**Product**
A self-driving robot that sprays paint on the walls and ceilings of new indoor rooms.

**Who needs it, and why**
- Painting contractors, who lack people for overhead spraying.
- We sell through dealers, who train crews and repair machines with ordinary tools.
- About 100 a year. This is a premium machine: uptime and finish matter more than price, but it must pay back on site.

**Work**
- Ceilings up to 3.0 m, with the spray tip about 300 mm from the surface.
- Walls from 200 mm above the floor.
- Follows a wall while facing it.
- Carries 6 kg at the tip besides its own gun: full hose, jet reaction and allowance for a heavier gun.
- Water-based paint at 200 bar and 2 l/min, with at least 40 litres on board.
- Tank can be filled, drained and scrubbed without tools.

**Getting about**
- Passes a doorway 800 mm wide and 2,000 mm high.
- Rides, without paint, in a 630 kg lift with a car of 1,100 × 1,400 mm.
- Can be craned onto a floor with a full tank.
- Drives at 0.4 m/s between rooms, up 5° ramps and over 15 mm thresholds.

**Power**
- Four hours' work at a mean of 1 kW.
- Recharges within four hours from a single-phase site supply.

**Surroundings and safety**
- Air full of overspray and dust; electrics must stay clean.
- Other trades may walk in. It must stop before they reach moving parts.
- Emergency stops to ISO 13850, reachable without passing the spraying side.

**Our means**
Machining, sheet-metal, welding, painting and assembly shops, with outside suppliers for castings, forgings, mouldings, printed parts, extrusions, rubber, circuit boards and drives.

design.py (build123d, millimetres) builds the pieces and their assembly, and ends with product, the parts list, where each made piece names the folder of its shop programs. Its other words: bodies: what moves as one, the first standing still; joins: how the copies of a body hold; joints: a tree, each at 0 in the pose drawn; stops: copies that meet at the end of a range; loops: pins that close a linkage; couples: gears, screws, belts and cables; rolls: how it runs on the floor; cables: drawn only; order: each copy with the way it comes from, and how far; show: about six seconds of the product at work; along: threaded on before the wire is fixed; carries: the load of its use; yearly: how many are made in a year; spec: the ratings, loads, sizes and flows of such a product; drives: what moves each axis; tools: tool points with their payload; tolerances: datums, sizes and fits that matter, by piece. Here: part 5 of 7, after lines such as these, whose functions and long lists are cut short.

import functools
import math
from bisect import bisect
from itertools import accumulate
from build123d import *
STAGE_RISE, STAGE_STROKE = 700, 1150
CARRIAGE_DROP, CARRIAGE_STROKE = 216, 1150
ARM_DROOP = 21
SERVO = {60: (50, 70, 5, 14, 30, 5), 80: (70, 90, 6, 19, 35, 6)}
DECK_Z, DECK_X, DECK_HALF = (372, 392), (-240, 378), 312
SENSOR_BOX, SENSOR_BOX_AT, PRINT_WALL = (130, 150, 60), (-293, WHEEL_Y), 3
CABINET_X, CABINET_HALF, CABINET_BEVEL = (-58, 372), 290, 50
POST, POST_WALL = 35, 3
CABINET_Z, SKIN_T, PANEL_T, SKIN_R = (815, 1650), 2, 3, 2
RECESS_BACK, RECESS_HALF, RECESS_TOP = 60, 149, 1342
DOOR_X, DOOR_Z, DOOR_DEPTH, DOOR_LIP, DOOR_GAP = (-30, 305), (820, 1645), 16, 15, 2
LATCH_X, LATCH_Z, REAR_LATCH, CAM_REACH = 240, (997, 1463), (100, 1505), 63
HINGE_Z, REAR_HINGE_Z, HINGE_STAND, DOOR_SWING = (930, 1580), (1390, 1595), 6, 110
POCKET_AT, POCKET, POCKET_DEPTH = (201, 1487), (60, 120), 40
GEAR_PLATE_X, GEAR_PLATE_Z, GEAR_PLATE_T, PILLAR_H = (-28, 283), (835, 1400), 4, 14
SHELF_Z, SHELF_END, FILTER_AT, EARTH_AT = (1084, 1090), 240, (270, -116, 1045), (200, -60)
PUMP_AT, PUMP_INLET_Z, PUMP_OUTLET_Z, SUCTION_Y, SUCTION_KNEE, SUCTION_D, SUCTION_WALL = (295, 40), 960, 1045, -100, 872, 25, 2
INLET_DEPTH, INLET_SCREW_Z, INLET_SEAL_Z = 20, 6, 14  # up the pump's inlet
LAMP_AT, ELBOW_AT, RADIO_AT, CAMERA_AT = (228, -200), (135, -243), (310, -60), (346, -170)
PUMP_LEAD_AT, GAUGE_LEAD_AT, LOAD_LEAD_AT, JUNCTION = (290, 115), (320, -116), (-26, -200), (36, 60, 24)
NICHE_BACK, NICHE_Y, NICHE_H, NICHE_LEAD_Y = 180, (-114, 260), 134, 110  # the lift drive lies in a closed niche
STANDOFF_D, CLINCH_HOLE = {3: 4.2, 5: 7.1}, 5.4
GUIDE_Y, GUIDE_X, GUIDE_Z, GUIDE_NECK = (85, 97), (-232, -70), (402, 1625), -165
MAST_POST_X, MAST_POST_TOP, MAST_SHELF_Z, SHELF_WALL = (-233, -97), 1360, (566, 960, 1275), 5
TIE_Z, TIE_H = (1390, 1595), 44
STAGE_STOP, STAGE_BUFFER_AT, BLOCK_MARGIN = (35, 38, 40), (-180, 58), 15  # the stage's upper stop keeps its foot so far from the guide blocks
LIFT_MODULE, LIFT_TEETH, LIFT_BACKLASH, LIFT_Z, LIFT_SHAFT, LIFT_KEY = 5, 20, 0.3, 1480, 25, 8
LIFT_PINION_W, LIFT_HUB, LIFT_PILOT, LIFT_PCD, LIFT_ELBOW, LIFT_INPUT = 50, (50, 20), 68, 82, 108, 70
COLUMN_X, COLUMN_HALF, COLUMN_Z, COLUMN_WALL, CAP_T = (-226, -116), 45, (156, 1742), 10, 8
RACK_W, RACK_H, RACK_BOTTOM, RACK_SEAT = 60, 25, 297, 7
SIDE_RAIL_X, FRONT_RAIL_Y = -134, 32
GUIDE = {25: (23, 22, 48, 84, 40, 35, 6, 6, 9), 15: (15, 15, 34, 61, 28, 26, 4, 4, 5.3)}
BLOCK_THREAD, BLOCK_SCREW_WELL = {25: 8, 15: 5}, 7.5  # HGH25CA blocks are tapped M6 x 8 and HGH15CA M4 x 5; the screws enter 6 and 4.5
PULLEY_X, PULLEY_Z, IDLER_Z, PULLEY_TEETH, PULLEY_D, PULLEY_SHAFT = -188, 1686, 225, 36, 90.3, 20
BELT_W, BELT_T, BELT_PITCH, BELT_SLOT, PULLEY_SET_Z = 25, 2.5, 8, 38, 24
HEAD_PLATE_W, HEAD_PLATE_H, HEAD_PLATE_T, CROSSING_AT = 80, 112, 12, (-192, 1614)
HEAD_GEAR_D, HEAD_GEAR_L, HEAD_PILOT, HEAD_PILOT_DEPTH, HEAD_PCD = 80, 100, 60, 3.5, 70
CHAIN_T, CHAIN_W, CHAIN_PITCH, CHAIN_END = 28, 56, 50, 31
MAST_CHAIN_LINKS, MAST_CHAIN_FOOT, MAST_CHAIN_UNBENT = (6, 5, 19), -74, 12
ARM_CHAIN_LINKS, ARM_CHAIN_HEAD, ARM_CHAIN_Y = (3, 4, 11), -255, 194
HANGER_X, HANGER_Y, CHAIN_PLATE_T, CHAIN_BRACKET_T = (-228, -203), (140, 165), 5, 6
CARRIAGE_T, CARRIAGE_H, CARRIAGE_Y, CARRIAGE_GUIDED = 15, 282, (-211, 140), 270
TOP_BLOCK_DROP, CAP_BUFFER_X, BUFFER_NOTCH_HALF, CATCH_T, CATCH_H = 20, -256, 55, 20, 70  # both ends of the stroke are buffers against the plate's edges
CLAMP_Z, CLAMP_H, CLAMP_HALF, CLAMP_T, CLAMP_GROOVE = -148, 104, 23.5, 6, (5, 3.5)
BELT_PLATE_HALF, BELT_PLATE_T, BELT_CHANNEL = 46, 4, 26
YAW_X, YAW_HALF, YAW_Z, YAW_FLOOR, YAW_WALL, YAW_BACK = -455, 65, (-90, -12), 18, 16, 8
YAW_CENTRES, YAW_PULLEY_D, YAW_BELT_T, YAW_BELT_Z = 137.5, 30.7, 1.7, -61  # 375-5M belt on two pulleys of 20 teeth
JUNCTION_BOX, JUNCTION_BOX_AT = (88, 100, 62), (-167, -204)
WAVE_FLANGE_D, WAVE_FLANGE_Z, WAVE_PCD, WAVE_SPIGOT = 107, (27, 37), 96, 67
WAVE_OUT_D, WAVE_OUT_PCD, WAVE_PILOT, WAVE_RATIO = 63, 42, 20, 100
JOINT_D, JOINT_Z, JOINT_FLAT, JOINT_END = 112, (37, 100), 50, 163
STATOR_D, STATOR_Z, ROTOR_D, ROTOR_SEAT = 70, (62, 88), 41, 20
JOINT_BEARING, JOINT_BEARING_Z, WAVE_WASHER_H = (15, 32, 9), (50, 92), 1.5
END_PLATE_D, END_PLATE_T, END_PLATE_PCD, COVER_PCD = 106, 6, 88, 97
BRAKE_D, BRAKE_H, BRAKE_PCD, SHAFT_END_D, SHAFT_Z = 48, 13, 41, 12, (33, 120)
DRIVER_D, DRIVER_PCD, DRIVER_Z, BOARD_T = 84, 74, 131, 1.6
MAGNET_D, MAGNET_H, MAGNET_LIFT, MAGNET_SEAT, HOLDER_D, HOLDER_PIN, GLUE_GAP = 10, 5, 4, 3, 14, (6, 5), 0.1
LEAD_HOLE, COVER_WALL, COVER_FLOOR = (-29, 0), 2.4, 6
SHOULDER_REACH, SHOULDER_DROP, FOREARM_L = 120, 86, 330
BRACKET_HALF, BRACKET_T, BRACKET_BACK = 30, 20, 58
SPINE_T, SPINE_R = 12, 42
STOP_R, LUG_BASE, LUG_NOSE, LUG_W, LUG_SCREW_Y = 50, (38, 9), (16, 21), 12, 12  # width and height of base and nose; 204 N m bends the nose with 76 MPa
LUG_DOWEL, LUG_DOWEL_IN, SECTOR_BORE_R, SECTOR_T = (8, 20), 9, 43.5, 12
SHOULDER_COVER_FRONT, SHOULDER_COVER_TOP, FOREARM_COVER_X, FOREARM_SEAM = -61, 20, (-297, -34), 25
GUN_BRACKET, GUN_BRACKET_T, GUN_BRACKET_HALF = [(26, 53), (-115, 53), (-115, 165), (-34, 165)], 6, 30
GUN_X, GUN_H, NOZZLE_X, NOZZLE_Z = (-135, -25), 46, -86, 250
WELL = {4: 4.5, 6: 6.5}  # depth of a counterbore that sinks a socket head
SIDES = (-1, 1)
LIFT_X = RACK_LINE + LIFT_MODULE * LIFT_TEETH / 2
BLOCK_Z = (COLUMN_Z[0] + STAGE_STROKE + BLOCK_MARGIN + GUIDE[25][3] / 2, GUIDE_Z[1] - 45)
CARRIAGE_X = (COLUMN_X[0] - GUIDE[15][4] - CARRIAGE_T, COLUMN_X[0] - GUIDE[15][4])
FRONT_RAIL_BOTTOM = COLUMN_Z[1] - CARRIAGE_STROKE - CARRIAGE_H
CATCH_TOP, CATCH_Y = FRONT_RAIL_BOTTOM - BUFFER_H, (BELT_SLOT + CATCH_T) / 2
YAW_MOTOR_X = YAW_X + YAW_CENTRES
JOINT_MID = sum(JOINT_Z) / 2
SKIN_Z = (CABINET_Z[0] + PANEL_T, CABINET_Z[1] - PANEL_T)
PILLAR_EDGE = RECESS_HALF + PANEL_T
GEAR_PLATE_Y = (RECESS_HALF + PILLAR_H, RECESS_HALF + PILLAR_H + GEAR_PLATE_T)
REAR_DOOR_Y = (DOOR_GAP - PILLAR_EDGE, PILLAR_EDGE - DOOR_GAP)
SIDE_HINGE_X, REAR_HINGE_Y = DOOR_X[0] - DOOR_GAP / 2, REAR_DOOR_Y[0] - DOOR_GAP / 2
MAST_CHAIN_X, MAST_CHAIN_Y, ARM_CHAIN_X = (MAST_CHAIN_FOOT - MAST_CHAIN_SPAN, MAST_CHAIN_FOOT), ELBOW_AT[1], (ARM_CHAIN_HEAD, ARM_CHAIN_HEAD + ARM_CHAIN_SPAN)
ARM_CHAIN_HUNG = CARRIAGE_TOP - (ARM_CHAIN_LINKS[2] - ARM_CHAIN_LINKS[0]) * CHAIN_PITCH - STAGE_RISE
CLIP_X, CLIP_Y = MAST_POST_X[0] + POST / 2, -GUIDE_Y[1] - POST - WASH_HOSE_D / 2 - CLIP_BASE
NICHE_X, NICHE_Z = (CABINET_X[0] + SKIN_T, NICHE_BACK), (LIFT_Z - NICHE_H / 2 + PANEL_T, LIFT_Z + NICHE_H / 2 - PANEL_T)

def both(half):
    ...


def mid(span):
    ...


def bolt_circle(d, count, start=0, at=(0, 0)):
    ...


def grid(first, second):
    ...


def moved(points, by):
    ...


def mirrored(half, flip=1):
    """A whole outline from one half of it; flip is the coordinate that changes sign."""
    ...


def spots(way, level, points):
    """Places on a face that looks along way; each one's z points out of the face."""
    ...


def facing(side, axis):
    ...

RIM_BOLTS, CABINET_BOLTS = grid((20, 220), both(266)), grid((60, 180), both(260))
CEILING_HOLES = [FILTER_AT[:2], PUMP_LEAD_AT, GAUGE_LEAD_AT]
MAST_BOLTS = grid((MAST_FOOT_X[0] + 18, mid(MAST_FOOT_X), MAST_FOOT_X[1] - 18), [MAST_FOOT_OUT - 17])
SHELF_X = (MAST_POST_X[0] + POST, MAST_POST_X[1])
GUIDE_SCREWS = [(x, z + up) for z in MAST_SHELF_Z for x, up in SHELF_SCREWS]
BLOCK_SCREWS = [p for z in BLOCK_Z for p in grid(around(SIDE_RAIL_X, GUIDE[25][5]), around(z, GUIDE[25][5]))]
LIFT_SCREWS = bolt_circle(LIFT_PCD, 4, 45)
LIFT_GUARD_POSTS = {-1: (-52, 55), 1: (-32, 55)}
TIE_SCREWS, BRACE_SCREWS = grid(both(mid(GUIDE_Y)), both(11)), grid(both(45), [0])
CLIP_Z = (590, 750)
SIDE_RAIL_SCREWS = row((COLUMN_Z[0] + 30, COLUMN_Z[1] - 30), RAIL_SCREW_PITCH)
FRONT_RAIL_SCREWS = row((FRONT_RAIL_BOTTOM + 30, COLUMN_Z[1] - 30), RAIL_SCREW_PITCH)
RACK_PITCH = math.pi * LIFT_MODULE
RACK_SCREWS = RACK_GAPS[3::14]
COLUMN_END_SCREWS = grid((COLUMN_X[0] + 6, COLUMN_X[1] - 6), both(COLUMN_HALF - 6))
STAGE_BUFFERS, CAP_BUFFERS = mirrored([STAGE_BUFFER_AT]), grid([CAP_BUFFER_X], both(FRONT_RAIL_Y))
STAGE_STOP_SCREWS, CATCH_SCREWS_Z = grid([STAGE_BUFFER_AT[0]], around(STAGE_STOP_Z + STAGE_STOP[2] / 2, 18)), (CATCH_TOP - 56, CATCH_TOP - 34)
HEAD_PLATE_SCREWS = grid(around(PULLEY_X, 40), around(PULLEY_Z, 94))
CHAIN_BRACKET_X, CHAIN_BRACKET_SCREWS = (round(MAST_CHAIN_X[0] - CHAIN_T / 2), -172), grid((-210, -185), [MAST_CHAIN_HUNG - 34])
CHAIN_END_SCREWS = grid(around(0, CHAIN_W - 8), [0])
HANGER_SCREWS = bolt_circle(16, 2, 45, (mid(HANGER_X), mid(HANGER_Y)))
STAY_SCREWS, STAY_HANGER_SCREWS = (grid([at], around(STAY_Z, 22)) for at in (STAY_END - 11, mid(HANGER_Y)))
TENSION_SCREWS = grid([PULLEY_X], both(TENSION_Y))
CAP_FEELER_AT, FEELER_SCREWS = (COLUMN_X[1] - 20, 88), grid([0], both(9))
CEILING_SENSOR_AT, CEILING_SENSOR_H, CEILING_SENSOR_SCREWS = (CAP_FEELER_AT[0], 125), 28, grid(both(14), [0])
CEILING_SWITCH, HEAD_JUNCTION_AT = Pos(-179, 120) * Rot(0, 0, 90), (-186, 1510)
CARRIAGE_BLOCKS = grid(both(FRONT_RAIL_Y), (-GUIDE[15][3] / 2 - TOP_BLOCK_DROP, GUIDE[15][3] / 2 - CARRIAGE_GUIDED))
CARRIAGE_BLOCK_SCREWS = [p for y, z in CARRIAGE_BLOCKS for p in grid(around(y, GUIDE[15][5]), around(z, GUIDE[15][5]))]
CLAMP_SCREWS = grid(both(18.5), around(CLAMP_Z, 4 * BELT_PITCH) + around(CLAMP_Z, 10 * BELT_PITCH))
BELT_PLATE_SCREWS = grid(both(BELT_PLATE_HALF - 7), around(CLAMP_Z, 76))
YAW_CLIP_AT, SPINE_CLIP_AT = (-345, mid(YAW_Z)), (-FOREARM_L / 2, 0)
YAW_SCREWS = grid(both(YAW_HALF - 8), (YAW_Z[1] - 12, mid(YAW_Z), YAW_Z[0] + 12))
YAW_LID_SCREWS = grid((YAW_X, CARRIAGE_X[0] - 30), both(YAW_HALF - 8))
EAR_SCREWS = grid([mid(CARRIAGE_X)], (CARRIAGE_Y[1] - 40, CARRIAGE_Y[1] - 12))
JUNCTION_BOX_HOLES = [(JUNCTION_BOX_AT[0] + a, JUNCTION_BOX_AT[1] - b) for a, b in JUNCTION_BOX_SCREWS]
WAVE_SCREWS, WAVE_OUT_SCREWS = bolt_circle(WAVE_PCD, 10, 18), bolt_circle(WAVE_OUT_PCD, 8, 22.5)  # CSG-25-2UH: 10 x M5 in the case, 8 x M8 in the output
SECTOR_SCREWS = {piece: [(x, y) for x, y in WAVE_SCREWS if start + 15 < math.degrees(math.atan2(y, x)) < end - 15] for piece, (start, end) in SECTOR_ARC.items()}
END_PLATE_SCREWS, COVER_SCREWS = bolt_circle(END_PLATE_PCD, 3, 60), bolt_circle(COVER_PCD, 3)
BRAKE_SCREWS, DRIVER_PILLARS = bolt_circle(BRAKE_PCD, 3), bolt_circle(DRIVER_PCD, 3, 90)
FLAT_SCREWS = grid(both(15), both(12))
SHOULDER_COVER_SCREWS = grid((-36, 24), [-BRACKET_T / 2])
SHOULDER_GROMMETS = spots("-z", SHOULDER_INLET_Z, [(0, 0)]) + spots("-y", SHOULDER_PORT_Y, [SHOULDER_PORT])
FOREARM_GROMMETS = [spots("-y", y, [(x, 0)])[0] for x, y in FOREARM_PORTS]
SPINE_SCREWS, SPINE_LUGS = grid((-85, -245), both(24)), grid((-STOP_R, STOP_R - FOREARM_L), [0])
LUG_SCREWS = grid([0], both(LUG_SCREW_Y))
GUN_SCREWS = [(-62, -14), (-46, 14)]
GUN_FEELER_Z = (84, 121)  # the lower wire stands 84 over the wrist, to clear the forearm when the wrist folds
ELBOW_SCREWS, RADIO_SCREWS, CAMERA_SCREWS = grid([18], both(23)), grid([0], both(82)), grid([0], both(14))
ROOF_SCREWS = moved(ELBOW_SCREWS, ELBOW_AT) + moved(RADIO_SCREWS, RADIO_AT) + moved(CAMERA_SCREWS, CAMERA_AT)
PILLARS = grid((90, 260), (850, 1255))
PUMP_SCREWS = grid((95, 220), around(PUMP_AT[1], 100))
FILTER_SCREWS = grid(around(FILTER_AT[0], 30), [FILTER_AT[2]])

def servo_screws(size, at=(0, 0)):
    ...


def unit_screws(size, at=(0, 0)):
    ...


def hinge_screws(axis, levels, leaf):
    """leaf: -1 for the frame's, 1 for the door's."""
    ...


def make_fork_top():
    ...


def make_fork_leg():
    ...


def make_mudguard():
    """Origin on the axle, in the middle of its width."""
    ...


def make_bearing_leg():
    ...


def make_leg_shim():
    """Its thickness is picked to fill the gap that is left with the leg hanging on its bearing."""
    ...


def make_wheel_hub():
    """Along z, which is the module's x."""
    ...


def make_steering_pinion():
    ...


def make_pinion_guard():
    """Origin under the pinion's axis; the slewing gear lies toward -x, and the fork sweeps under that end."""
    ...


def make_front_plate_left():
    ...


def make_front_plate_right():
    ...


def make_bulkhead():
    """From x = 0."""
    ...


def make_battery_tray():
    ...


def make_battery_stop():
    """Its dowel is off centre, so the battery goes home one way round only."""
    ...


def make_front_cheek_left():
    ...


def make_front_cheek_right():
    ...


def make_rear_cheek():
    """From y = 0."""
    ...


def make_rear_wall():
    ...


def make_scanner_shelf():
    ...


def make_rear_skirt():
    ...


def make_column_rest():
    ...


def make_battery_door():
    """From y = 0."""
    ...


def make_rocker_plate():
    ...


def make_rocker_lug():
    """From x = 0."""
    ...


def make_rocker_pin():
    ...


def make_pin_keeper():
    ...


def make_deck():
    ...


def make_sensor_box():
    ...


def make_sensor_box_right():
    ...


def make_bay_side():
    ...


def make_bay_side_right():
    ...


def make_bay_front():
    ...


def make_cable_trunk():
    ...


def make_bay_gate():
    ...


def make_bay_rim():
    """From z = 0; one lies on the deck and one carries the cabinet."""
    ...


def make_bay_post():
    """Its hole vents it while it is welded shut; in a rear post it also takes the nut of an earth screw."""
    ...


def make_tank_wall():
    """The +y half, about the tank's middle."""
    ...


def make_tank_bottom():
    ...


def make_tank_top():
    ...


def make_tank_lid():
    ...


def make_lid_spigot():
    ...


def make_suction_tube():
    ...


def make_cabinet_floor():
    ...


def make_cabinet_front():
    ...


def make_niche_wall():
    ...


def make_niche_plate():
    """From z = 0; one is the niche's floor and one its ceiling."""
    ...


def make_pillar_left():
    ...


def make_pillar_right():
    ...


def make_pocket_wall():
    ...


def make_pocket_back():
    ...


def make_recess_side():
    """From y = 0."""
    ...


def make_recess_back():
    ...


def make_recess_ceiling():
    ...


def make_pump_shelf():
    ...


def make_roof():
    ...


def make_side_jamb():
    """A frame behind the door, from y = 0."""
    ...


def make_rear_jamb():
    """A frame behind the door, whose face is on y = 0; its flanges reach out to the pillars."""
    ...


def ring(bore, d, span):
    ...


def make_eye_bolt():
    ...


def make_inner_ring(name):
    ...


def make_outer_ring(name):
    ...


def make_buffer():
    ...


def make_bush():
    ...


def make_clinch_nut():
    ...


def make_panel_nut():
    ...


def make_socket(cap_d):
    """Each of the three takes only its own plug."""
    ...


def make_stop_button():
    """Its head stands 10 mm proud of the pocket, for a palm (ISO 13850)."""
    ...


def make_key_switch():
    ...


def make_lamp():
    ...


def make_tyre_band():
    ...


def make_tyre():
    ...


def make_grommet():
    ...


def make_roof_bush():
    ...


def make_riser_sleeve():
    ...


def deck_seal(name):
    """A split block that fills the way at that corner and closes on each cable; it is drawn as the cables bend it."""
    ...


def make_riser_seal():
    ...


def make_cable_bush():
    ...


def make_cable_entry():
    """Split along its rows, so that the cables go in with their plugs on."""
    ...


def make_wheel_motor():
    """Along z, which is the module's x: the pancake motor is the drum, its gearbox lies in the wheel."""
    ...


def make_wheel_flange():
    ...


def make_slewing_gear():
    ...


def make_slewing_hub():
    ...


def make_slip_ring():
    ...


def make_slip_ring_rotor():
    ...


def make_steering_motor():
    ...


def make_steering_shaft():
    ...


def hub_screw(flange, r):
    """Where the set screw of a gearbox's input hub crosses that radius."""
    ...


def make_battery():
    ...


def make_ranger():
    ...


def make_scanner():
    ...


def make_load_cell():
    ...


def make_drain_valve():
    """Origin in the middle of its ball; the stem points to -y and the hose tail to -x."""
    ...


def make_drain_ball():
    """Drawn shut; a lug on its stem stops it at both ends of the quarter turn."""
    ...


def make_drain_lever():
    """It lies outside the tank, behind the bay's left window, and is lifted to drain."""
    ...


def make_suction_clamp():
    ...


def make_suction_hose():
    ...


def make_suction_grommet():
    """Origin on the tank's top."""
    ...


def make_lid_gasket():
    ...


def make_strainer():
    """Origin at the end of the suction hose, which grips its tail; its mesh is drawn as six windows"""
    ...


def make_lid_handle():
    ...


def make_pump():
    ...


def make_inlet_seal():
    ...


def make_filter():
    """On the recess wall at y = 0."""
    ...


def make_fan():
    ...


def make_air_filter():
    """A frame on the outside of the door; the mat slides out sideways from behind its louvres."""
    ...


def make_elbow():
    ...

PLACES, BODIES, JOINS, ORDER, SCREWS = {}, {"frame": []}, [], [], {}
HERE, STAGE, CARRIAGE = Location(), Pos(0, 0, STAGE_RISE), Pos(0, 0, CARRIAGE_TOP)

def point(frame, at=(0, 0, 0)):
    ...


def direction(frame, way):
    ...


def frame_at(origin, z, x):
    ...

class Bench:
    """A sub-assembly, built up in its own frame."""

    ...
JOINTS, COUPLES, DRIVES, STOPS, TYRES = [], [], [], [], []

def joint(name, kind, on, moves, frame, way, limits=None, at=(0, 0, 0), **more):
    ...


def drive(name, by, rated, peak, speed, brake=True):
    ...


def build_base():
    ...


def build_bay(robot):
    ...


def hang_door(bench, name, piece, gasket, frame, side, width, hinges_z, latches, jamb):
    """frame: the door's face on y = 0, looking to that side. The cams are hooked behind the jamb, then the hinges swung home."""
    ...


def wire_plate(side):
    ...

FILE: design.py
def build_cabinet():
    box = Bench("cabinet", "frame")
    floor = box.put("Cabinet floor")
    back = box.put("Recess back", HERE, "+z", 60, weld=[floor])
    walls = []
    for side, hand in zip(SIDES, ("left", "right")):
        sheet = Bench(f"{hand} recess side", "frame")
        walls.append(sheet.put("Recess side", Pos(0, side * (RECESS_HALF + PANEL_T / 2) - PANEL_T / 2, 0), weld=[floor, back]))
        for place in spots(facing(side, "y"), side * RECESS_HALF, PILLARS):
            sheet.put("Standoff M5", place, facing(-side, "y"), 30, press=walls[-1:])
        box.mount(sheet, facing(side, "y"), 160)
    box.put("Pump shelf", HERE, "+x", 330, weld=[back, *walls])
    ceiling = box.put("Recess ceiling", HERE, "+z", 40, weld=[back, *walls])
    uprights = []
    for side, hand, wall in zip(SIDES, ("left", "right"), walls):
        corner = Bench(f"{hand} pillar", "frame")
        skin, pocket_at = corner.put(f"Pillar {hand}"), Pos(CABINET_X[1] - SKIN_T - POCKET_DEPTH, side * POCKET_AT[0], POCKET_AT[1])
        if side < 0:
            corner.clinch(skin, spots("-x", CABINET_X[1] - SKIN_T, hinge_screws(REAR_HINGE_Y, REAR_HINGE_Z, -1)))
        tube = corner.put("Pocket wall", pocket_at, "-x", 60, weld=[skin])
        corner.put("Pocket back", pocket_at, "-x", 40, weld=[tube])
        box.mount(corner, "+x", 120)
        JOINS.extend([[skin, floor, "weld"], [skin, wall, "weld"]])
        uprights.append(skin)
    front = Bench("cabinet front", "frame")
    uprights.append(front.put("Cabinet front", weld=[floor]))
    for side in SIDES:
        front.clinch(uprights[-1], spots(facing(-side, "y"), side * (CABINET_HALF - SKIN_T), hinge_screws(SIDE_HINGE_X, HINGE_Z, -1)))
    niche = front.put("Niche wall", HERE, "+x", 60, weld=uprights[-1:])
    for z in (NICHE_Z[0] - PANEL_T, NICHE_Z[1]):
        front.put("Niche plate", Pos(0, 0, z), "+x", 260, weld=[niche, uprights[-1]])
    box.mount(front, "-x", 260)
    jamb_y = CABINET_HALF - DOOR_DEPTH - PANEL_T / 2
    jambs = [box.put("Side jamb", Pos(0, side * jamb_y - PANEL_T / 2, 0), "+z", 860, weld=[floor, skin, uprights[-1]]) for side, skin in zip(SIDES, uprights)]
    rear_door = Pos(CABINET_X[1], 0, 0) * Rot(0, 0, 90)
    jambs.append(box.put("Rear jamb", rear_door, "+z", 320, weld=[ceiling, *uprights[:2]]))
    top = Bench("roof", "frame")
    roof = top.put("Roof", weld=uprights + jambs)
    top.clinch(roof, spots("-z", SKIN_Z[1], ROOF_SCREWS))
    box.mount(top, "+z", 40)

    box.put("Roof bush", Pos(MAST_CHAIN_X[1], MAST_CHAIN_Y, CABINET_Z[1]), "+z", 20, press=[roof])  # the conduit's end keeps it in
    box.put_all("Grommet", spots("+z", SKIN_Z[0], [LOAD_LEAD_AT]), 20, snap=[floor])
    sleeve_grommet = box.put_all("Grommet", spots("+z", RECESS_TOP + PANEL_T, CEILING_HOLES), 20, snap=[ceiling])[0]
    box.put_all("Grommet", spots("+x", NICHE_BACK, [(NICHE_LEAD_Y, LIFT_Z)]), 20, snap=[niche])
    box.put("Cable entry", HERE, "+z", 30, snap=[floor])
    box.put("Paint filter", Pos(0, -RECESS_HALF, 0), "+x", 150)
    box.screw("Cap screw", 6, 12, spots("-y", -PILLAR_EDGE, FILTER_SCREWS))
    box.screw("Button screw", 5, 6, spots("+z", SHELF_Z[1], [EARTH_AT]))
    pump, seal = box.unit([("Pump", "frame"), ("Inlet seal", "frame", Pos(*PUMP_AT, PUMP_INLET_Z + INLET_SEAL_Z))], HERE, "+x", 330)
    JOINS.append([seal, pump, "press"])
    box.screw("Cap screw", 8, 16, spots("-z", SHELF_Z[0], PUMP_SCREWS))
    box.put("Suction tube", HERE, "-z", 200)
    box.screw("Set screw", 6, 8, spots("+x", PUMP_AT[0] + SUCTION_D / 2 + 8, [(PUMP_AT[1], PUMP_INLET_Z + INLET_SCREW_Z)]))
    for side, piece in zip(SIDES, ("Stop button", "Key switch")):
        box.panel(piece, spots("+x", CABINET_X[1] - SKIN_T - POCKET_DEPTH, [(side * POCKET_AT[0], POCKET_AT[1] + 10)])[0], SKIN_T, (90, 100))
    box.panel("Lamp", Pos(*LAMP_AT, CABINET_Z[1]), PANEL_T)
    roof_units = {}
    for piece, at, screws, foot in (("Elbow", ELBOW_AT, ELBOW_SCREWS, 4), ("Radio", RADIO_AT, RADIO_SCREWS, 3), ("Camera", CAMERA_AT, CAMERA_SCREWS, 3)):
        roof_units[piece] = box.put(piece, Pos(*at, CABINET_Z[1]), "+z", 40)
        box.screw("Button screw", 4, 10, spots("+z", CABINET_Z[1] + foot, moved(screws, at)))
    conduit_seal = box.put("Conduit seal", HERE, "-z", 30, press=[roof_units["Elbow"]])
    sleeve = box.lay("Hose sleeve")
    JOINS.extend([sleeve, rubber, "press"] for rubber in (sleeve_grommet, conduit_seal))
    return box, jambs, rear_door, roof_units["Elbow"]


def servo(bench, size, place, body, shaft_body, way, travel):
    return bench.unit([(f"Servo {size}", body), (f"Servo {size} rotor", shaft_body)], place, way, travel)


def gearbox_servo(bench, flange, body, shaft_body, way):
    """A size 80 servo, screwed to a gearbox, with its shaft locked in the input hub."""
    motor = servo(bench, 80, flange, body, shaft_body, way, 60)
    bench.screw("Cap screw", 6, 20, [flange * place for place in spots("+z", 10, servo_screws(80))])
    bench.screw("Set screw", 5, 6, [flange * place for place in hub_screw(0, SERVO[80][3] / 2 + 6)], shaft_body, 40)
    return motor


def build_carriage(frame):
    bench = Bench("carriage", "carriage", frame)
    plate = bench.put("Carriage plate")
    for place in spots("-x", COLUMN_X[0], CARRIAGE_BLOCKS):
        bench.put("Block 15", place, "+x", 40)
    bench.screw("Cap screw", 4, 12, spots("-x", CARRIAGE_X[0] + BLOCK_SCREW_WELL, CARRIAGE_BLOCK_SCREWS))
    bench.put("Yaw housing", HERE, "-x", 40)
    bench.screw("Cap screw", 6, 30, spots("+x", CARRIAGE_X[1], YAW_SCREWS))
    bench.clips("Paint clip", spots("+y", YAW_HALF, [YAW_CLIP_AT]))
    box_at = spots("-x", CARRIAGE_X[0], [JUNCTION_BOX_AT])[0]
    bench.put_all("Junction block", [box_at])
    bench.screw("Button screw", 4, 10, spots("-x", CARRIAGE_X[0] - 2, unit_screws(JUNCTION, JUNCTION_BOX_AT)))
    bench.put("Junction box", box_at, "-x", 60)
    bench.screw("Tapping screw", 4.2, 25, spots("+x", CARRIAGE_X[1], JUNCTION_BOX_HOLES))
    bench.put("Chain ear", HERE, "+z", 30)
    bench.screw("Cap screw", 5, 16, spots("+z", CHAIN_PLATE_T, EAR_SCREWS))
    return bench, plate


def clamp_belt(column):
    """Through the window in the carriage plate."""
    bench = Bench("belt ends", "carriage", CARRIAGE)
    bench.put("Belt clamp", HERE, "-x", 70)
    strap = bench.lay("Carriage belt", CARRIAGE.inverse() * STAGE, "stage")
    grip = bench.put("Belt block", HERE, "-x", 60)
    bench.put("Belt plate", HERE, "-x", 30)
    bench.screw("Flush screw", 4, 45, spots("-x", CARRIAGE_X[0] - BELT_PLATE_T, CLAMP_SCREWS))
    bench.screw("Cap screw", 6, 16, spots("-x", CARRIAGE_X[0] - BELT_PLATE_T, BELT_PLATE_SCREWS))
    column.steps += bench.steps
    return strap, grip

def build_column():
    bench = Bench("column", "stage", STAGE)
    tube = bench.put("Column")
    bench.put("Rack", HERE, "+x", 40)
    bench.screw("Cap screw", 6, 16, spots("+x", COLUMN_X[1] + RACK_SEAT, grid([0], RACK_SCREWS)))
    for side in SIDES:
        out = facing(side, "y")
        bench.put_all("Rail 25", spots(out, side * COLUMN_HALF, [(SIDE_RAIL_X, mid(COLUMN_Z))]))
        bench.screw("Cap screw", 6, 25, spots(out, side * (COLUMN_HALF + GUIDE[25][1] - GUIDE[25][8]), grid([SIDE_RAIL_X], SIDE_RAIL_SCREWS)))
        for z in BLOCK_Z:
            bench.put("Block 25", spots(out, side * COLUMN_HALF, [(SIDE_RAIL_X, z - STAGE_RISE)])[0], "+z", COLUMN_Z[1] + STAGE_RISE - z + 60, "frame")
        bench.put_all("Cable bush", spots(out, side * COLUMN_HALF, [CROSSING_AT]), press=[tube])
    bench.put_all("Rail 15", spots("-x", COLUMN_X[0], grid(both(FRONT_RAIL_Y), [mid((FRONT_RAIL_BOTTOM, COLUMN_Z[1]))])))
    bench.screw("Cap screw", 4, 20, spots("-x", COLUMN_X[0] - GUIDE[15][1] + GUIDE[15][8], grid(both(FRONT_RAIL_Y), FRONT_RAIL_SCREWS)))
    for y in both(CATCH_Y):
        bench.put("Carriage catch", Pos(0, y, 0), "-x", 40)
        bench.screw("Cap screw", 8, 30, spots("-x", COLUMN_X[0] - CATCH_T, grid([y], CATCH_SCREWS_Z)))
    low_buffers = bench.put_all("Buffer", spots("+z", CATCH_TOP, grid([mid(CARRIAGE_X)], both(CATCH_Y))))
    carriage, carriage_plate = build_carriage(CARRIAGE)
    bench.mount(carriage, "+z", CARRIAGE_DROP + CARRIAGE_H + 20)

    across = lambda y, z: frame_at((PULLEY_X, y, z), "-y", "+x")
    idler, _ = bench.unit([("Idler wheel", "idler"), ("Idler sleeve", "stage")], across(0, IDLER_Z), "-z", 130)
    bench.put("Idler axle", across(0, IDLER_Z), "+y", 110)
    pulley = bench.put("Drive pulley", across(0, PULLEY_Z), "+z", 110, "pulley")
    head = Bench("head drive", "stage", bench.frame)
    face = across(-COLUMN_HALF - HEAD_PLATE_T, PULLEY_Z)
    head.put("Motor plate", across(-COLUMN_HALF, PULLEY_Z))
    _, output, sun = head.unit([("Head gearbox", "stage"), ("Head output", "pulley"), ("Head input", "carriage rotor")], face, "-y", 140)
    head.screw("Flush screw", 6, 20, spots("+y", -COLUMN_HALF, bolt_circle(HEAD_PCD, 4, 45, (PULLEY_X, PULLEY_Z))))
    bench.mount(head, "-y", 130)
    bench.screw("Cap screw", 6, 20, spots("-y", -COLUMN_HALF - HEAD_PLATE_T, HEAD_PLATE_SCREWS))
    far = Bench("head bearing", "stage", bench.frame)
    plate = far.put("Bearing plate", across(COLUMN_HALF + HEAD_PLATE_T, PULLEY_Z))
    outer, inner = far.unit([("Outer ring 6804", "stage"), ("Inner ring 6804", "pulley")], across(COLUMN_HALF + 7, PULLEY_Z), "-y", 30)
    JOINS.extend([[outer, plate, "press"], [inner, output, "press"]])
    bench.mount(far, "+y", 50)
    bench.screw("Cap screw", 6, 20, spots("+y", COLUMN_HALF + HEAD_PLATE_T, HEAD_PLATE_SCREWS))
    bench.screw("Set screw", 6, 8, spots("+z", PULLEY_Z + PULLEY_SHAFT / 2 + 8, [(PULLEY_X, -PULLEY_SET_Z)]), "pulley")
    flange = face * Pos(0, 0, HEAD_GEAR_L)
    motor = gearbox_servo(bench, flange, "stage", "carriage rotor", "-y")
    feeler = face * Pos(0, 41, HEAD_GEAR_L - 14.5) * frame_at((0, 0, 0), "+y", "-x")
    bench.put("Feeler", feeler, "+z", 30)
    bench.screw("Cap screw", 4, 20, [feeler * place for place in spots("+z", 16, FEELER_SCREWS)])
    strap, grip = clamp_belt(bench)
    foot = bench.put("Column foot", HERE, "-z", 30)
    bench.screw("Flush screw", 6, 20, spots("-z", COLUMN_Z[0] - CAP_T, COLUMN_END_SCREWS))
    bench.screw("Cap screw", 6, 90, spots("-z", COLUMN_Z[0] - CAP_T, TENSION_SCREWS))  # threaded to the head
    foot_buffers = bench.put_all("Buffer", spots("+z", COLUMN_Z[0], STAGE_BUFFERS))
    top = COLUMN_Z[1] + CAP_T
    bench.put("Column cap", HERE, "+z", 30)
    bench.screw("Flush screw", 6, 20, spots("+z", top, COLUMN_END_SCREWS))
    bench.put_all("Feeler", spots("-z", COLUMN_Z[1], [CAP_FEELER_AT]), 30)
    bench.screw("Cap screw", 4, 20, spots("-z", COLUMN_Z[1] - 16, moved(FEELER_SCREWS, CAP_FEELER_AT)))
    bench.put_all("Ceiling sensor", spots("-z", COLUMN_Z[1], [CEILING_SENSOR_AT]), 30)
    bench.screw("Cap screw", 4, 35, spots("-z", COLUMN_Z[1] - CEILING_SENSOR_H, moved(CEILING_SENSOR_SCREWS, CEILING_SENSOR_AT)))
    bench.put_all("Ceiling switch", [CEILING_SWITCH * spots("-z", COLUMN_Z[1], [(0, 0)])[0]], 40)
    bench.screw("Cap screw", 4, 35, [CEILING_SWITCH * place for place in spots("-z", COLUMN_Z[1] - CEILING_SENSOR_H, CEILING_SENSOR_SCREWS)])
    bench.put_all("Junction block", spots("+y", COLUMN_HALF, [HEAD_JUNCTION_AT]))
    bench.screw("Button screw", 4, 10, spots("+y", COLUMN_HALF + 2, unit_screws(JUNCTION, HEAD_JUNCTION_AT)))
    high_buffers = bench.put_all("Buffer", spots("-z", COLUMN_Z[1], CAP_BUFFERS))
    bench.put("Chain bracket", HERE, "-y", 60)
    bench.screw("Cap screw", 6, 16, spots("-y", -COLUMN_HALF - CHAIN_BRACKET_T, CHAIN_BRACKET_SCREWS))

    pitch_length = PULLEY_TEETH * BELT_PITCH
    joint("stage", "slide", "frame", "stage", HERE, "+z", [-STAGE_RISE, STAGE_STROKE - STAGE_RISE], (SIDE_RAIL_X, 0, mid(BLOCK_Z)))
    joint("carriage", "slide", "stage", "carriage", carriage.frame, "+z", [CARRIAGE_DROP - CARRIAGE_STROKE, CARRIAGE_DROP], (CARRIAGE_X[1], 0, CLAMP_Z))
    for name, z in (("pulley", PULLEY_Z), ("idler", IDLER_Z)):
        joint(name, "hinge", "stage", name, bench.frame, "+y", at=(PULLEY_X, 0, z))
    joint("carriage rotor", "hinge", "stage", "carriage rotor", bench.frame * flange, "-z")
    COUPLES.extend([{"follows": "pulley", "drive": "carriage", "ratio": 360 / pitch_length, "between": [pulley, grip], "belt": strap},
                    {"follows": "idler", "drive": "pulley", "between": [idler, pulley], "belt": strap},
                    {"follows": "carriage rotor", "drive": "pulley", "ratio": 25, "between": [sun, output], "unit": True}])
    drive("carriage", motor, 1100, 3000, 500)  # 2.39 N m x 25 x 0.9 / 45.8 mm = 1170 N; carriage, arm and payload weigh 310
    STOPS.extend([{"joint": "carriage", "at": CARRIAGE_DROP, "between": [carriage_plate, high_buffers[0]]},
                  {"joint": "carriage", "at": CARRIAGE_DROP - CARRIAGE_STROKE, "between": [carriage_plate, low_buffers[0]]}])
    return bench, foot, foot_buffers


def mast_half(side):
    """A red frame with its guide plate."""
    out = facing(side, "y")
    bench = Bench("right mast half" if side > 0 else "left mast half", "frame")
    foot = bench.put("Mast foot", Pos(0, 0, mid((DECK_Z[1], GUIDE_Z[0]))) * Rot(90 - 90 * side, 0, 0))
    post_places = [Pos(x + POST / 2, side * (GUIDE_Y[1] + POST / 2), GUIDE_Z[0]) for x in MAST_POST_X]
    posts = [bench.put("Clip post" if (side, k) == (-1, 0) else "Mast post", place, "+z", 60, weld=[foot]) for k, place in enumerate(post_places)]
    for z in MAST_SHELF_Z:
        bench.put("Mast shelf", Pos(mid(SHELF_X), side * GUIDE_Y[1], z) * Rot(0, 0, 90 - 90 * side), out, 60, weld=posts)
    for post, place in zip(posts, post_places):
        bench.put("Post cap", place * Pos(0, 0, MAST_POST_TOP - GUIDE_Z[0]), "+z", 30, press=[post])
    bench.put("Guide plate", Pos(0, side * mid(GUIDE_Y) - (GUIDE_Y[1] - GUIDE_Y[0]) / 2, 0), facing(-side, "y"), 40)
    bench.screw("Cap screw", 8, 16, spots(out, side * (GUIDE_Y[1] + SHELF_WALL), GUIDE_SCREWS))
    lug = bench.put("Stage stop", Pos(STAGE_BUFFER_AT[0], side * GUIDE_Y[0], 0) * Rot(0, 0, 90 + 90 * side) * Pos(-STAGE_BUFFER_AT[0], 0, 0), facing(-side, "y"), 40)
    bench.screw("Cap screw", 8, 30, spots(out, side * GUIDE_Y[1], STAGE_STOP_SCREWS))
    return bench, lug


def build_mast(rest_buffers):
    (mast, lug), axis = mast_half(1), (LIFT_X, LIFT_Z)
    face = frame_at((LIFT_X, GUIDE_Y[1], LIFT_Z), "+y", "+x")
    inlet = face * Plane((0, 0, LIFT_ELBOW), (0, 1, 0), (1, 0, 0)).location
    _, output, sun = mast.unit([("Lift gearbox", "frame"), ("Lift output", "lift pinion"), ("Lift input", "lift rotor", inlet)], face, "+y", 220)
    mast.screw("Cap screw", 6, 20, spots("-y", GUIDE_Y[0], moved(LIFT_SCREWS, axis)))
    flange = inlet * Pos(0, 0, LIFT_INPUT)
    motor = gearbox_servo(mast, flange, "frame", "lift rotor", "+x")
    seat = face * Pos(0, 0, -GUIDE_Y[1] - LIFT_PINION_W / 2)
    small = mast.put("Lift pinion", seat, "-y", 170, "lift pinion")
    mast.screw("Set screw", 8, 10, [seat * spots("+y", LIFT_SHAFT / 2 + 10, [(0, LIFT_PINION_W + LIFT_HUB[1] / 2)])[0]], "lift pinion")
    column, foot, foot_buffers = build_column()
    mast.mount(column, "-y", 520)
    mast.screw("Cap screw", 6, 18, spots("+y", GUIDE_Y[1], BLOCK_SCREWS))
    posts = {side: [] for side in SIDES}
    for up in SIDES:
        half = mast.copy("Lift guard", Pos(LIFT_X, 0, LIFT_Z) * Rot(90 - 90 * up, 0, 0))
        mast.steps.append({"put": [half], "path": [[0, 0, 35 * up], [140, 0, 0]]})
        for side, (x, z) in LIFT_GUARD_POSTS.items():
            posts[side * up].append((LIFT_X + x, LIFT_Z + z * up))
    mast.screw("Tapping screw", 4.2, 25, spots("+y", GUIDE_Y[1], posts[1]))
    left, _ = mast_half(-1)
    holder = Bench("lift bearing", "frame")
    cartridge = holder.put("Bearing cartridge", frame_at((LIFT_X, -GUIDE_Y[1], LIFT_Z), "-y", "+x"))
    outer, inner = holder.unit([("Outer ring 6005", "frame"), ("Inner ring 6005", "lift pinion")], frame_at((LIFT_X, -GUIDE_Y[0], LIFT_Z), "-y", "+x"), "+y", 30)
    JOINS.extend([[outer, cartridge, "press"], [inner, output, "glue"]])
    left.mount(holder, "-y", 40)
    left.screw("Cap screw", 6, 20, spots("+y", -GUIDE_Y[0], moved(LIFT_SCREWS, axis)))
    mast.mount(left, "-y", 260)
    mast.screw("Cap screw", 6, 18, spots("-y", -GUIDE_Y[1], BLOCK_SCREWS))
    mast.screw("Tapping screw", 4.2, 25, spots("-y", -GUIDE_Y[1], posts[-1]))
    for z in TIE_Z:
        mast.put("Mast tie", Pos(0, 0, z), "+x", 90)
        mast.screw("Cap screw", 6, 20, spots("+x", CABINET_X[0] - WELL[6], moved(TIE_SCREWS, (0, z))))
    top = Bench("hanger", "stage", column.frame)
    top.put("Chain hanger")
    top.put("Chain foot", HERE, "-z", 30)
    top.screw("Cap screw", 5, 16, spots("-z", ARM_CHAIN_HUNG, HANGER_SCREWS))
    top.put("Hanger stay", HERE, "+x", 30)
    top.screw("Cap screw", 6, 16, spots("+x", HANGER_X[1] + CHAIN_BRACKET_T, STAY_HANGER_SCREWS))
    mast.mount(top, "+y", 120)
    mast.screw("Cap screw", 6, 16, spots("+y", COLUMN_HALF + CHAIN_BRACKET_T, moved(STAY_SCREWS, (0, STAGE_RISE))), "stage")
    mast.screw("Flush screw", 5, 20, spots("+z", COLUMN_Z[1] + CAP_T + STAGE_RISE, HANGER_SCREWS), "stage")

    joint("lift pinion", "hinge", "frame", "lift pinion", Pos(LIFT_X, 0, LIFT_Z), "+y")
    joint("lift rotor", "hinge", "frame", "lift rotor", flange, "+z")
    COUPLES.extend([{"follows": "lift pinion", "drive": "stage", "ratio": 360 / (RACK_PITCH * LIFT_TEETH), "between": [small, "Rack-1"]},
                    {"follows": "lift rotor", "drive": "lift pinion", "ratio": 50, "between": [sun, output], "unit": True}])
    drive("stage", motor, 1900, 5000, 250)  # 2.39 N m x 50 x 0.85 / 50 mm = 2030 N; all that it lifts weighs 880
    STOPS.extend([{"joint": "stage", "at": -STAGE_RISE, "between": [foot, rest_buffers[0]]}, {"joint": "stage", "at": STAGE_STROKE - STAGE_RISE, "between": [foot_buffers[0], lug]}])
    return mast


MODULES = []


def fit_sector(bench, stop, place=HERE):
    """The reducer's ten screws, four of them through its stop sector."""
    bench.screw("Cap screw", 5, 20, [place * spot for spot in spots("-z", WAVE_FLANGE_Z[0], [at for at in WAVE_SCREWS if at not in SECTOR_SCREWS[stop]])])
    bench.put(stop, place, "-z", 40)
    bench.screw("Cap screw", 5, 30, [place * spot for spot in spots("-z", WAVE_FLANGE_Z[0] - SECTOR_T, SECTOR_SCREWS[stop])])


def joint_module(name, frame, body, output_frame, output_body, stop):
    """A frameless motor with brake and encoder behind a strain-wave unit."""
    bench, spin = Bench(f"{name} module", body, frame), f"{name} rotor"
    MODULES.append((body, frame))
    housing = bench.put("Joint housing")
    rotor = Bench(spin, spin, frame)
    shaft = rotor.put("Rotor shaft")
    magnets = rotor.put("Rotor", HERE, "+z", 70, glue=[shaft])
    rings = [rotor.unit([("Outer ring 6002", body), ("Inner ring 6002", spin)], Pos(0, 0, z), way, 40) for z, way in zip(JOINT_BEARING_Z, ("-z", "+z"))]
    stator = bench.put("Stator", HERE, "+z", 60, glue=[housing])
    bench.mount(rotor, "+z", 90)
    bench.put("Wave washer", Pos(0, 0, JOINT_BEARING_Z[1] + JOINT_BEARING[2]), "+z", 40)  # it preloads the rear bearing, whose outer ring slides
    bench.put("Joint end plate", HERE, "+z", 50)
    JOINS.extend([[rings[0][0], housing, "glue"], *([inner, shaft, "press"] for _, inner in rings)])
    top = JOINT_Z[1] + END_PLATE_T
    bench.screw("Cap screw", 4, 12, spots("+z", top, END_PLATE_SCREWS))
    _, disc = bench.unit([("Brake", body), ("Brake disc", spin)], HERE, "+z", 40)
    bench.screw("Cap screw", 3, 20, spots("+z", top + BRAKE_H, BRAKE_SCREWS))
    holder = bench.put("Magnet holder", Pos(0, 0, SHAFT_Z[1]), "+z", 20, spin, glue=[shaft])
    bench.put("Encoder magnet", Pos(0, 0, SHAFT_Z[1] + MAGNET_LIFT), "+z", 20, spin, glue=[holder])
    bench.put_all("Pillar M3", spots("+z", top, DRIVER_PILLARS))
    bench.put("Driver board", Pos(0, 0, DRIVER_Z), "+z", 20)
    bench.screw("Button screw", 3, 6, spots("+z", DRIVER_Z + BOARD_T, DRIVER_PILLARS))
    bench.put("Cover seal", Pos(0, 0, top - END_PLATE_T / 2), "+z", 40)
    cover = bench.put("Joint cover", HERE, "+z", 60)
    bench.put("Cable seal", Pos(0, 0, JOINT_END), "+z", 20, snap=[cover])
    bench.put_all("Seal washer", spots("+z", top + COVER_FLOOR, COVER_SCREWS))
    bench.screw("Cap screw", 4, 12, spots("+z", top + COVER_FLOOR + 1, COVER_SCREWS))
    _, flexspline, generator = bench.unit([("Wave housing", body), ("Wave output", output_body, frame.inverse() * output_frame), ("Wave generator", spin)], HERE, "-z", 40)
    JOINS.extend([[disc, shaft, "press"], [generator, shaft, "press"]])
    fit_sector(bench, stop)
    joint(spin, "hinge", body, spin, frame, "-z", at=(0, 0, mid(STATOR_Z)))
    COUPLES.append({"follows": spin, "drive": name, "ratio": -WAVE_RATIO if name == "arm pitch" else WAVE_RATIO, "between": [generator, flexspline], "unit": True})
    return bench, [stator, magnets]


SHOULDER = CARRIAGE * Pos(YAW_X, 0, YAW_Z[0] - WAVE_FLANGE_Z[1])
PITCH_AXIS = SHOULDER * Pos(-SHOULDER_REACH, 0, -SHOULDER_DROP)
FOREARM = PITCH_AXIS * Rot(0, -ARM_DROOP, 0)
WRIST = FOREARM * Pos(-FOREARM_L, 0, 0) * Rot(0, ARM_DROOP, 0)


def fit_lug(bench, link, place, thickness, screw_length):
    """A stop lug on a link that is so thick."""
    way = tuple(direction(place, "+z"))
    dowel = bench.put("Dowel 8x20", place * Pos(0, 0, LUG_DOWEL_IN - LUG_DOWEL[1]), way, 40, press=[link])
    bench.put("Stop lug", place, way, 30, press=[dowel])
    bench.screw("Cap screw", 6, screw_length, [place * spot for spot in spots("-z", -thickness, LUG_SCREWS)])


def build_arm(robot):
    yaw = Bench("yaw", "carriage", CARRIAGE)
    pulleys = []
    for name, x, spin in (("yaw reducer", YAW_X, "yaw input"), ("yaw motor", YAW_MOTOR_X, "yaw rotor")):
        unit = Bench(name, spin, CARRIAGE)
        if x == YAW_X:
            _, flexspline, generator = unit.unit([("Yaw wave housing", "carriage"), ("Yaw wave output", "shoulder"), ("Yaw wave input", spin)], Pos(x, 0, YAW_Z[0] - WAVE_FLANGE_Z[1]))
        else:
            motor = servo(unit, 60, frame_at((x, 0, YAW_Z[0]), "-z", "+x"), "carriage", spin, None, 0)
        seat = frame_at((x, 0, YAW_BELT_Z), "-z", "+x")
        pulleys.append(unit.put("Yaw pulley", seat, "+z", 50))
        unit.screw("Set screw", 5, 6, [seat * spots("+y", SERVO[60][3] / 2 + 6, [(0, 16)])[0]])
        yaw.mount(unit, "-z", 80)
        if x == YAW_X:
            turned = Pos(x, 0, YAW_Z[0] - WAVE_FLANGE_Z[1]) * Rot(0, 0, 180)
            fit_sector(yaw, "Yaw stop", turned)
        else:
            yaw.put_all("Nut bar", spots("+z", YAW_Z[0] + YAW_FLOOR, grid([x], both(servo_screws(60)[0][1]))), 80)
            yaw.screw("Cap screw", 5, 35, spots("-z", YAW_Z[0] - 10, servo_screws(60, (x, 0))))
        joint(spin, "hinge", "carriage", spin, CARRIAGE * seat, "-z")
    strap = yaw.lay("Yaw belt")
    yaw.put("Yaw lid", HERE, "+z", 30)
    yaw.screw("Button screw", 4, 10, spots("+z", YAW_Z[1] + PANEL_T, YAW_LID_SCREWS))
    robot.steps += yaw.steps

    module_at = lambda frame, flat: frame * frame_at((0, JOINT_MID, 0), "-y", flat)
    shoulder = Bench("shoulder", "shoulder", SHOULDER)
    bracket = shoulder.put("Shoulder bracket")
    fit_lug(shoulder, bracket, Pos(STOP_R, 0, 0), BRACKET_T, 30)
    pitch, pitch_motor = joint_module("arm pitch", module_at(PITCH_AXIS, "+x"), "shoulder", module_at(FOREARM, "+x"), "forearm", "Pitch stop")
    shoulder.mount(pitch, "-x", 40)
    shoulder.screw("Cap screw", 6, 30, spots("+x", JOINT_FLAT - SHOULDER_REACH + BRACKET_T, [(b, a - SHOULDER_DROP) for a, b in FLAT_SCREWS]))
    arm = Bench("arm", "shoulder", SHOULDER)
    arm.mount(shoulder, "-z", 120)
    arm.screw("Cap screw", 8, 30, spots("-z", -BRACKET_T, WAVE_OUT_SCREWS))
    for side, hand in zip(SIDES, ("left", "right")):
        cover = arm.put(f"Shoulder cover {hand}", HERE, facing(side, "y"), 90)
        if side < 0:
            arm.put("Grommet", SHOULDER_GROMMETS[0], "+y", 40)
            arm.put_all("Grommet", SHOULDER_GROMMETS[1:], 20, snap=[cover])
        arm.screw("Cap screw", 4, 10, spots(facing(side, "y"), side * (BRACKET_HALF + PRINT_WALL), SHOULDER_COVER_SCREWS), travel=50)
    robot.steps += arm.steps

    hand, wrist_motor = joint_module("wrist pitch", module_at(WRIST, "+z"), "wrist", module_at(FOREARM * Pos(-FOREARM_L, 0, 0), "+x"), "forearm", "Wrist stop")
    tool = Bench("gun", "wrist", WRIST)
    tool.put("Gun bracket", HERE, "+z", 40)
    tool.screw("Button screw", 6, 16, spots("+z", JOINT_FLAT + GUN_BRACKET_T, FLAT_SCREWS))
    tool.put("Spray gun", HERE, "+z", 60)
    tool.screw("Cap screw", 5, 50, spots("+z", GUN_BRACKET[2][1] + GUN_BRACKET_T / 2 + GUN_H - 2, GUN_SCREWS))
    feelers = [frame_at((GUN_BRACKET[2][0] - GUN_BRACKET_T / 2, 0, z), "-x", way) for z, way in zip(GUN_FEELER_Z, ("+y", "-y"))]
    tool.put_all("Gun feeler", feelers)
    tool.screw("Cap screw", 4, 20, [feeler * place for feeler in feelers for place in spots("+z", 16, [p[::-1] for p in FEELER_SCREWS])])
    hand.steps += tool.steps
    forearm, outside = Bench("forearm", "forearm", FOREARM), JOINT_MID + SPINE_T
    link = Bench("spine", "forearm", FOREARM)
    spine = link.put("Forearm spine")
    for place in spots("-y", JOINT_MID, SPINE_LUGS):
        fit_lug(link, spine, place, SPINE_T, 20)
    forearm.mount(link, "+y", 40)
    forearm.screw("Cap screw", 8, 20, spots("+y", outside, WAVE_OUT_SCREWS))
    forearm.clips("Paint clip", spots("+y", outside, [SPINE_CLIP_AT]))
    forearm.put("Forearm cover right", HERE, "-y", 160)
    forearm.put_all("Grommet", FOREARM_GROMMETS, 20, snap=[forearm.put("Forearm cover left", HERE, "-y", 110)])
    forearm.screw("Cap screw", 5, 55, spots("-y", FOREARM_SEAM - PRINT_WALL, SPINE_SCREWS), travel=150)
    forearm.mount(hand, "-y", 160)
    forearm.screw("Cap screw", 8, 20, spots("+y", outside, moved(WAVE_OUT_SCREWS, (-FOREARM_L, 0))))
    robot.steps += forearm.steps

    joint("shoulder yaw", "hinge", "carriage", "shoulder", SHOULDER, "+z", [-90, 90])
    joint("arm pitch", "hinge", "shoulder", "forearm", PITCH_AXIS, "+y", [ARM_DROOP - 90, ARM_DROOP + 90])  # near the top the controller turns the gun forward, clear of the yaw housing
    joint("wrist pitch", "hinge", "forearm", "wrist", WRIST, "+y", [-182, 18])
    COUPLES.extend([{"follows": "yaw input", "drive": "shoulder yaw", "ratio": -WAVE_RATIO, "between": [generator, flexspline], "unit": True},
                    {"follows": "yaw rotor", "drive": "yaw input", "between": pulleys[::-1], "belt": strap}])
    for name, by, speed in (("shoulder yaw", motor, 60), ("arm pitch", pitch_motor, 60), ("wrist pitch", wrist_motor, 90)):
        drive(name, by, 87, 204, speed)  # the reducer's ratings; 1.3 N m x 100 x 0.7 = 90, and the level arm with its payload takes 62


LOOPS, CHAINS = [], {}


def chain_bends(links, rise=0):
    """The angle at each pin of a chain whose moving end has risen so far."""
    first, step = links[0] - rise / 2 / CHAIN_PITCH, 180 / links[1]
    headings = [min(max(step * (k - first + 0.5), 0), 180) for k in range(-1, sum(links))]
    return [b - a for a, b in zip(headings, headings[1:])]


def hang_chain(bench, name, links, start, bodies, plates, unbent=1):
    """A cable chain that hangs in a U between two plates, so thick, on two bodies."""
    def fasten(piece, place, body, plate):
        bench.lay(piece, place, body, "opened")
        bench.screw("Button screw", 5, 16, [place * spot for spot in spots("-x", -plate, CHAIN_END_SCREWS)], body)

    pin, body, CHAINS[name] = Pos(*start) * Rot(0, 90, 0), bodies[0], []
    fasten("Chain start", pin, body, plates[0])
    pin, count = pin * Pos(CHAIN_END, 0, 0), sum(links) - unbent + 1
    for k, bend in enumerate(chain_bends(links)[:count], 1):
        pin, length, before, body = pin * Rot(0, bend, 0), CHAIN_PITCH * (unbent if k == count else 1), body, f"{name} {k}"
        joint(body, "hinge", before, body, pin, "+y", [-1 - bend, 47 - bend], limp=True)
        bench.lay("Chain run" if length > CHAIN_PITCH else "Chain link", pin, body, "opened")
        CHAINS[name].append((body, pin, length))
        pin = pin * Pos(length, 0, 0)
    fasten("Chain finish", pin * Pos(CHAIN_END, 0, 0) * Rot(0, 180, 0), bodies[1], plates[1])
    LOOPS.append({"between": [body, bodies[1]], "at": point(pin), "axis": direction(pin, "+y")})


def build_robot():
    robot, rest_buffers = build_base()
    band = build_bay(robot)
    cabinet, jambs, rear_door, elbow = build_cabinet()
    robot.mount(cabinet, "+z", 420)
    for place in spots("+z", SKIN_Z[0], CABINET_BOLTS):
        robot.screw("Cap screw", 8, 12, [place], travel=40)
    robot.mount(build_mast(rest_buffers), "-x", 560)
    robot.screw("Cap screw", 12, 25, spots("+z", GUIDE_Z[0], mirrored(MAST_BOLTS)))
    robot.screw("Cap screw", 8, 12, spots("+x", CABINET_X[0] + SKIN_T, moved(BRACE_SCREWS, (0, TIE_Z[1]))))
    build_arm(robot)
    for side in SIDES:
        plate = wire_plate(side)
        ORDER.append({"group": plate.name, "steps": plate.steps})
        robot.steps.append({"put": ["@" + plate.name], "path": [[0, 5 * side, 0], [10, 0, 0], [0, 180 * side, 0]]})
        robot.screw("Button screw", 5, 10, spots(facing(side, "y"), side * GEAR_PLATE_Y[1], PILLARS))

    hang_chain(robot, "mast chain", MAST_CHAIN_LINKS, (MAST_CHAIN_X[1], MAST_CHAIN_Y, SKIN_Z[1]), ("frame", "stage"), (PANEL_T, CHAIN_BRACKET_T), MAST_CHAIN_UNBENT)
    hang_chain(robot, "arm chain", ARM_CHAIN_LINKS, (ARM_CHAIN_X[1], ARM_CHAIN_Y, ARM_CHAIN_HUNG + STAGE_RISE), ("stage", "carriage"), (CHAIN_PLATE_T, CHAIN_PLATE_T))
    robot.put("Conduit", HERE, "-x", 30, press=[elbow])
    clips = robot.clips("Hose clip", spots("-y", -GUIDE_Y[1] - POST, grid([CLIP_X], CLIP_Z)))
    wash_hose = robot.lay("Wash hose")
    JOINS.extend([wash_hose, holder, "clamp"] for holder in (*clips, band))

    for side, hand, jamb_copy in zip(SIDES, ("left", "right"), jambs):
        hang_door(robot, f"{hand} door", f"Door {hand}", "Side gasket", Pos(0, side * CABINET_HALF, 0), side, DOOR_X, HINGE_Z, grid([LATCH_X], LATCH_Z), jamb_copy)
    hang_door(robot, "rear door", "Door rear", "Rear gasket", rear_door, -1, REAR_DOOR_Y, REAR_HINGE_Z, [REAR_LATCH], jambs[2])
    ORDER.extend(robot.steps)


build_robot()


def copies(piece, shape):
    return [place * shape for place in PLACES[piece]]


if __name__ == "__main__":
    assembly = Compound(children=[
        *copies("Battery tray", make_battery_tray()),  # Battery tray
        *copies("Bulkhead", make_bulkhead()),  # Bulkhead
        *copies("Column rest", make_column_rest()),  # Column rest
        *copies("Battery stop", make_battery_stop()),  # Battery stop
        *copies("Front plate left", make_front_plate_left()),  # Front plate left
        *copies("Front cheek left", make_front_cheek_left()),  # Front cheek left
        *copies("Rear cheek", make_rear_cheek()),  # Rear cheek
        *copies("Front plate right", make_front_plate_right()),  # Front plate right
        *copies("Front cheek right", make_front_cheek_right()),  # Front cheek right
        *copies("Rear wall", make_rear_wall()),  # Rear wall
        *copies("Rear skirt", make_rear_skirt()),  # Rear skirt
        *copies("Scanner shelf", make_scanner_shelf()),  # Scanner shelf
        *copies("Scanner", make_scanner()),  # Scanner
        *copies("Cable bush", make_cable_bush()),  # Cable bush
        *copies("Buffer", make_buffer()),  # Buffer
        *copies("Socket", make_socket(28)),  # Socket
        *copies("Pendant socket", make_socket(26)),  # Pendant socket
        *copies("Service socket", make_socket(24)),  # Service socket
        *copies("Panel nut", make_panel_nut()),  # Panel nut
        *copies("Steering motor", make_steering_motor()),  # Steering motor
        *copies("Steering shaft", make_steering_shaft()),  # Steering shaft
        *copies("Steering pinion", make_steering_pinion()),  # Steering pinion
        *copies("Pinion guard", make_pinion_guard()),  # Pinion guard
        *copies("Fork top", make_fork_top()),  # Fork top
        *copies("Fork leg", make_fork_leg()),  # Fork leg
        *copies("Mudguard", make_mudguard()),  # Mudguard
        *copies("Wheel motor", make_wheel_motor()),  # Wheel motor
        *copies("Wheel flange", make_wheel_flange()),  # Wheel flange
        *copies("Wheel hub", make_wheel_hub()),  # Wheel hub
        *copies("Tyre band", make_tyre_band()),  # Tyre band
        *copies("Tyre", make_tyre()),  # Tyre
        *copies("Bearing leg", make_bearing_leg()),  # Bearing leg
        *copies("Leg shim", make_leg_shim()),  # Leg shim
        *copies("Outer ring 6005", make_outer_ring("6005")),  # Outer ring 6005
        *copies("Inner ring 6005", make_inner_ring("6005")),  # Inner ring 6005
        *copies("Slewing gear", make_slewing_gear()),  # Slewing gear
        *copies("Slewing hub", make_slewing_hub()),  # Slewing hub
        *copies("Slip ring", make_slip_ring()),  # Slip ring
        *copies("Slip ring rotor", make_slip_ring_rotor()),  # Slip ring rotor
        *copies("Ranger", make_ranger()),  # Ranger
        *copies("Sensor box", make_sensor_box()),  # Sensor box
        *copies("Sensor box right", make_sensor_box_right()),  # Sensor box right
        *copies("Rocker plate", make_rocker_plate()),  # Rocker plate
        *copies("Rocker lug", make_rocker_lug()),  # Rocker lug
        *copies("Bush", make_bush()),  # Bush
        *copies("Rocker pin", make_rocker_pin()),  # Rocker pin
        *copies("Pin keeper", make_pin_keeper()),  # Pin keeper
        *copies("Battery", make_battery()),  # Battery

        *copies("Battery door", make_battery_door()),  # Battery door
        *copies("Deck", make_deck()),  # Deck
        *copies("Deck seal front left", deck_seal("front left")),  # Deck seal front left
        *copies("Deck seal front right", deck_seal("front right")),  # Deck seal front right
        *copies("Deck seal rear left", deck_seal("rear left")),  # Deck seal rear left
        *copies("Deck seal rear right", deck_seal("rear right")),  # Deck seal rear right
        *copies("Riser seal", make_riser_seal()),  # Riser seal
        *copies("Eye bolt", make_eye_bolt()),  # Eye bolt
        *copies("Load cell", make_load_cell()),  # Load cell
        *copies("Tank bottom", make_tank_bottom()),  # Tank bottom
        *copies("Tank wall", make_tank_wall()),  # Tank wall
        *copies("Tank top", make_tank_top()),  # Tank top
        *copies("Drain valve", make_drain_valve()),  # Drain valve
        *copies("Drain ball", make_drain_ball()),  # Drain ball
        *copies("Drain lever", make_drain_lever()),  # Drain lever
        *copies("Grommet", make_grommet()),  # Grommet
        *copies("Tank lid", make_tank_lid()),  # Tank lid
        *copies("Lid spigot", make_lid_spigot()),  # Lid spigot
        *copies("Lid handle", make_lid_handle()),  # Lid handle
        *copies("Bay rim", make_bay_rim()),  # Bay rim
        *copies("Bay post", make_bay_post()),  # Bay post
        *copies("Bay front", make_bay_front()),  # Bay front
        *copies("Bay gate", make_bay_gate()),  # Bay gate
        *copies("Bay side", make_bay_side()),  # Bay side
        *copies("Bay side right", make_bay_side_right()),  # Bay side right
        *copies("Cable trunk", make_cable_trunk()),  # Cable trunk
        *copies("Riser sleeve", make_riser_sleeve()),  # Riser sleeve
        *copies("Cabinet floor", make_cabinet_floor()),  # Cabinet floor
        *copies("Recess back", make_recess_back()),  # Recess back
        *copies("Recess side", make_recess_side()),  # Recess side
        *copies("Standoff M5", ring(5, STANDOFF_D[5], (0, PILLAR_H))),  # Standoff M5
        *copies("Pump shelf", make_pump_shelf()),  # Pump shelf
        *copies("Recess ceiling", make_recess_ceiling()),  # Recess ceiling
        *copies("Pillar left", make_pillar_left()),  # Pillar left
        *copies("Clinch nut", make_clinch_nut()),  # Clinch nut
        *copies("Pocket wall", make_pocket_wall()),  # Pocket wall
        *copies("Pocket back", make_pocket_back()),  # Pocket back
        *copies("Pillar right", make_pillar_right()),  # Pillar right
        *copies("Cabinet front", make_cabinet_front()),  # Cabinet front
        *copies("Niche wall", make_niche_wall()),  # Niche wall
        *copies("Niche plate", make_niche_plate()),  # Niche plate
        *copies("Side jamb", make_side_jamb()),  # Side jamb
        *copies("Rear jamb", make_rear_jamb()),  # Rear jamb
        *copies("Roof", make_roof()),  # Roof
        *copies("Roof bush", make_roof_bush()),  # Roof bush
        *copies("Cable entry", make_cable_entry()),  # Cable entry
        *copies("Paint filter", make_filter()),  # Paint filter
        *copies("Pump", make_pump()),  # Pump
        *copies("Inlet seal", make_inlet_seal()),  # Inlet seal
        *copies("Suction tube", make_suction_tube()),  # Suction tube
        *copies("Suction hose", make_suction_hose()),  # Suction hose
        *copies("Suction grommet", make_suction_grommet()),  # Suction grommet
        *copies("Suction clamp", make_suction_clamp()),  # Suction clamp
        *copies("Lid gasket", make_lid_gasket()),  # Lid gasket
        *copies("Strainer", make_strainer()),  # Strainer
        *copies("Air filter", make_air_filter()),  # Air filter
        *copies("Fan", make_fan()),  # Fan
        *copies("Stop button", make_stop_button()),  # Stop button
        *copies("Key switch", make_key_switch()),  # Key switch
        *copies("Lamp", make_lamp()),  # Lamp
        *copies("Elbow", make_elbow()),  # Elbow
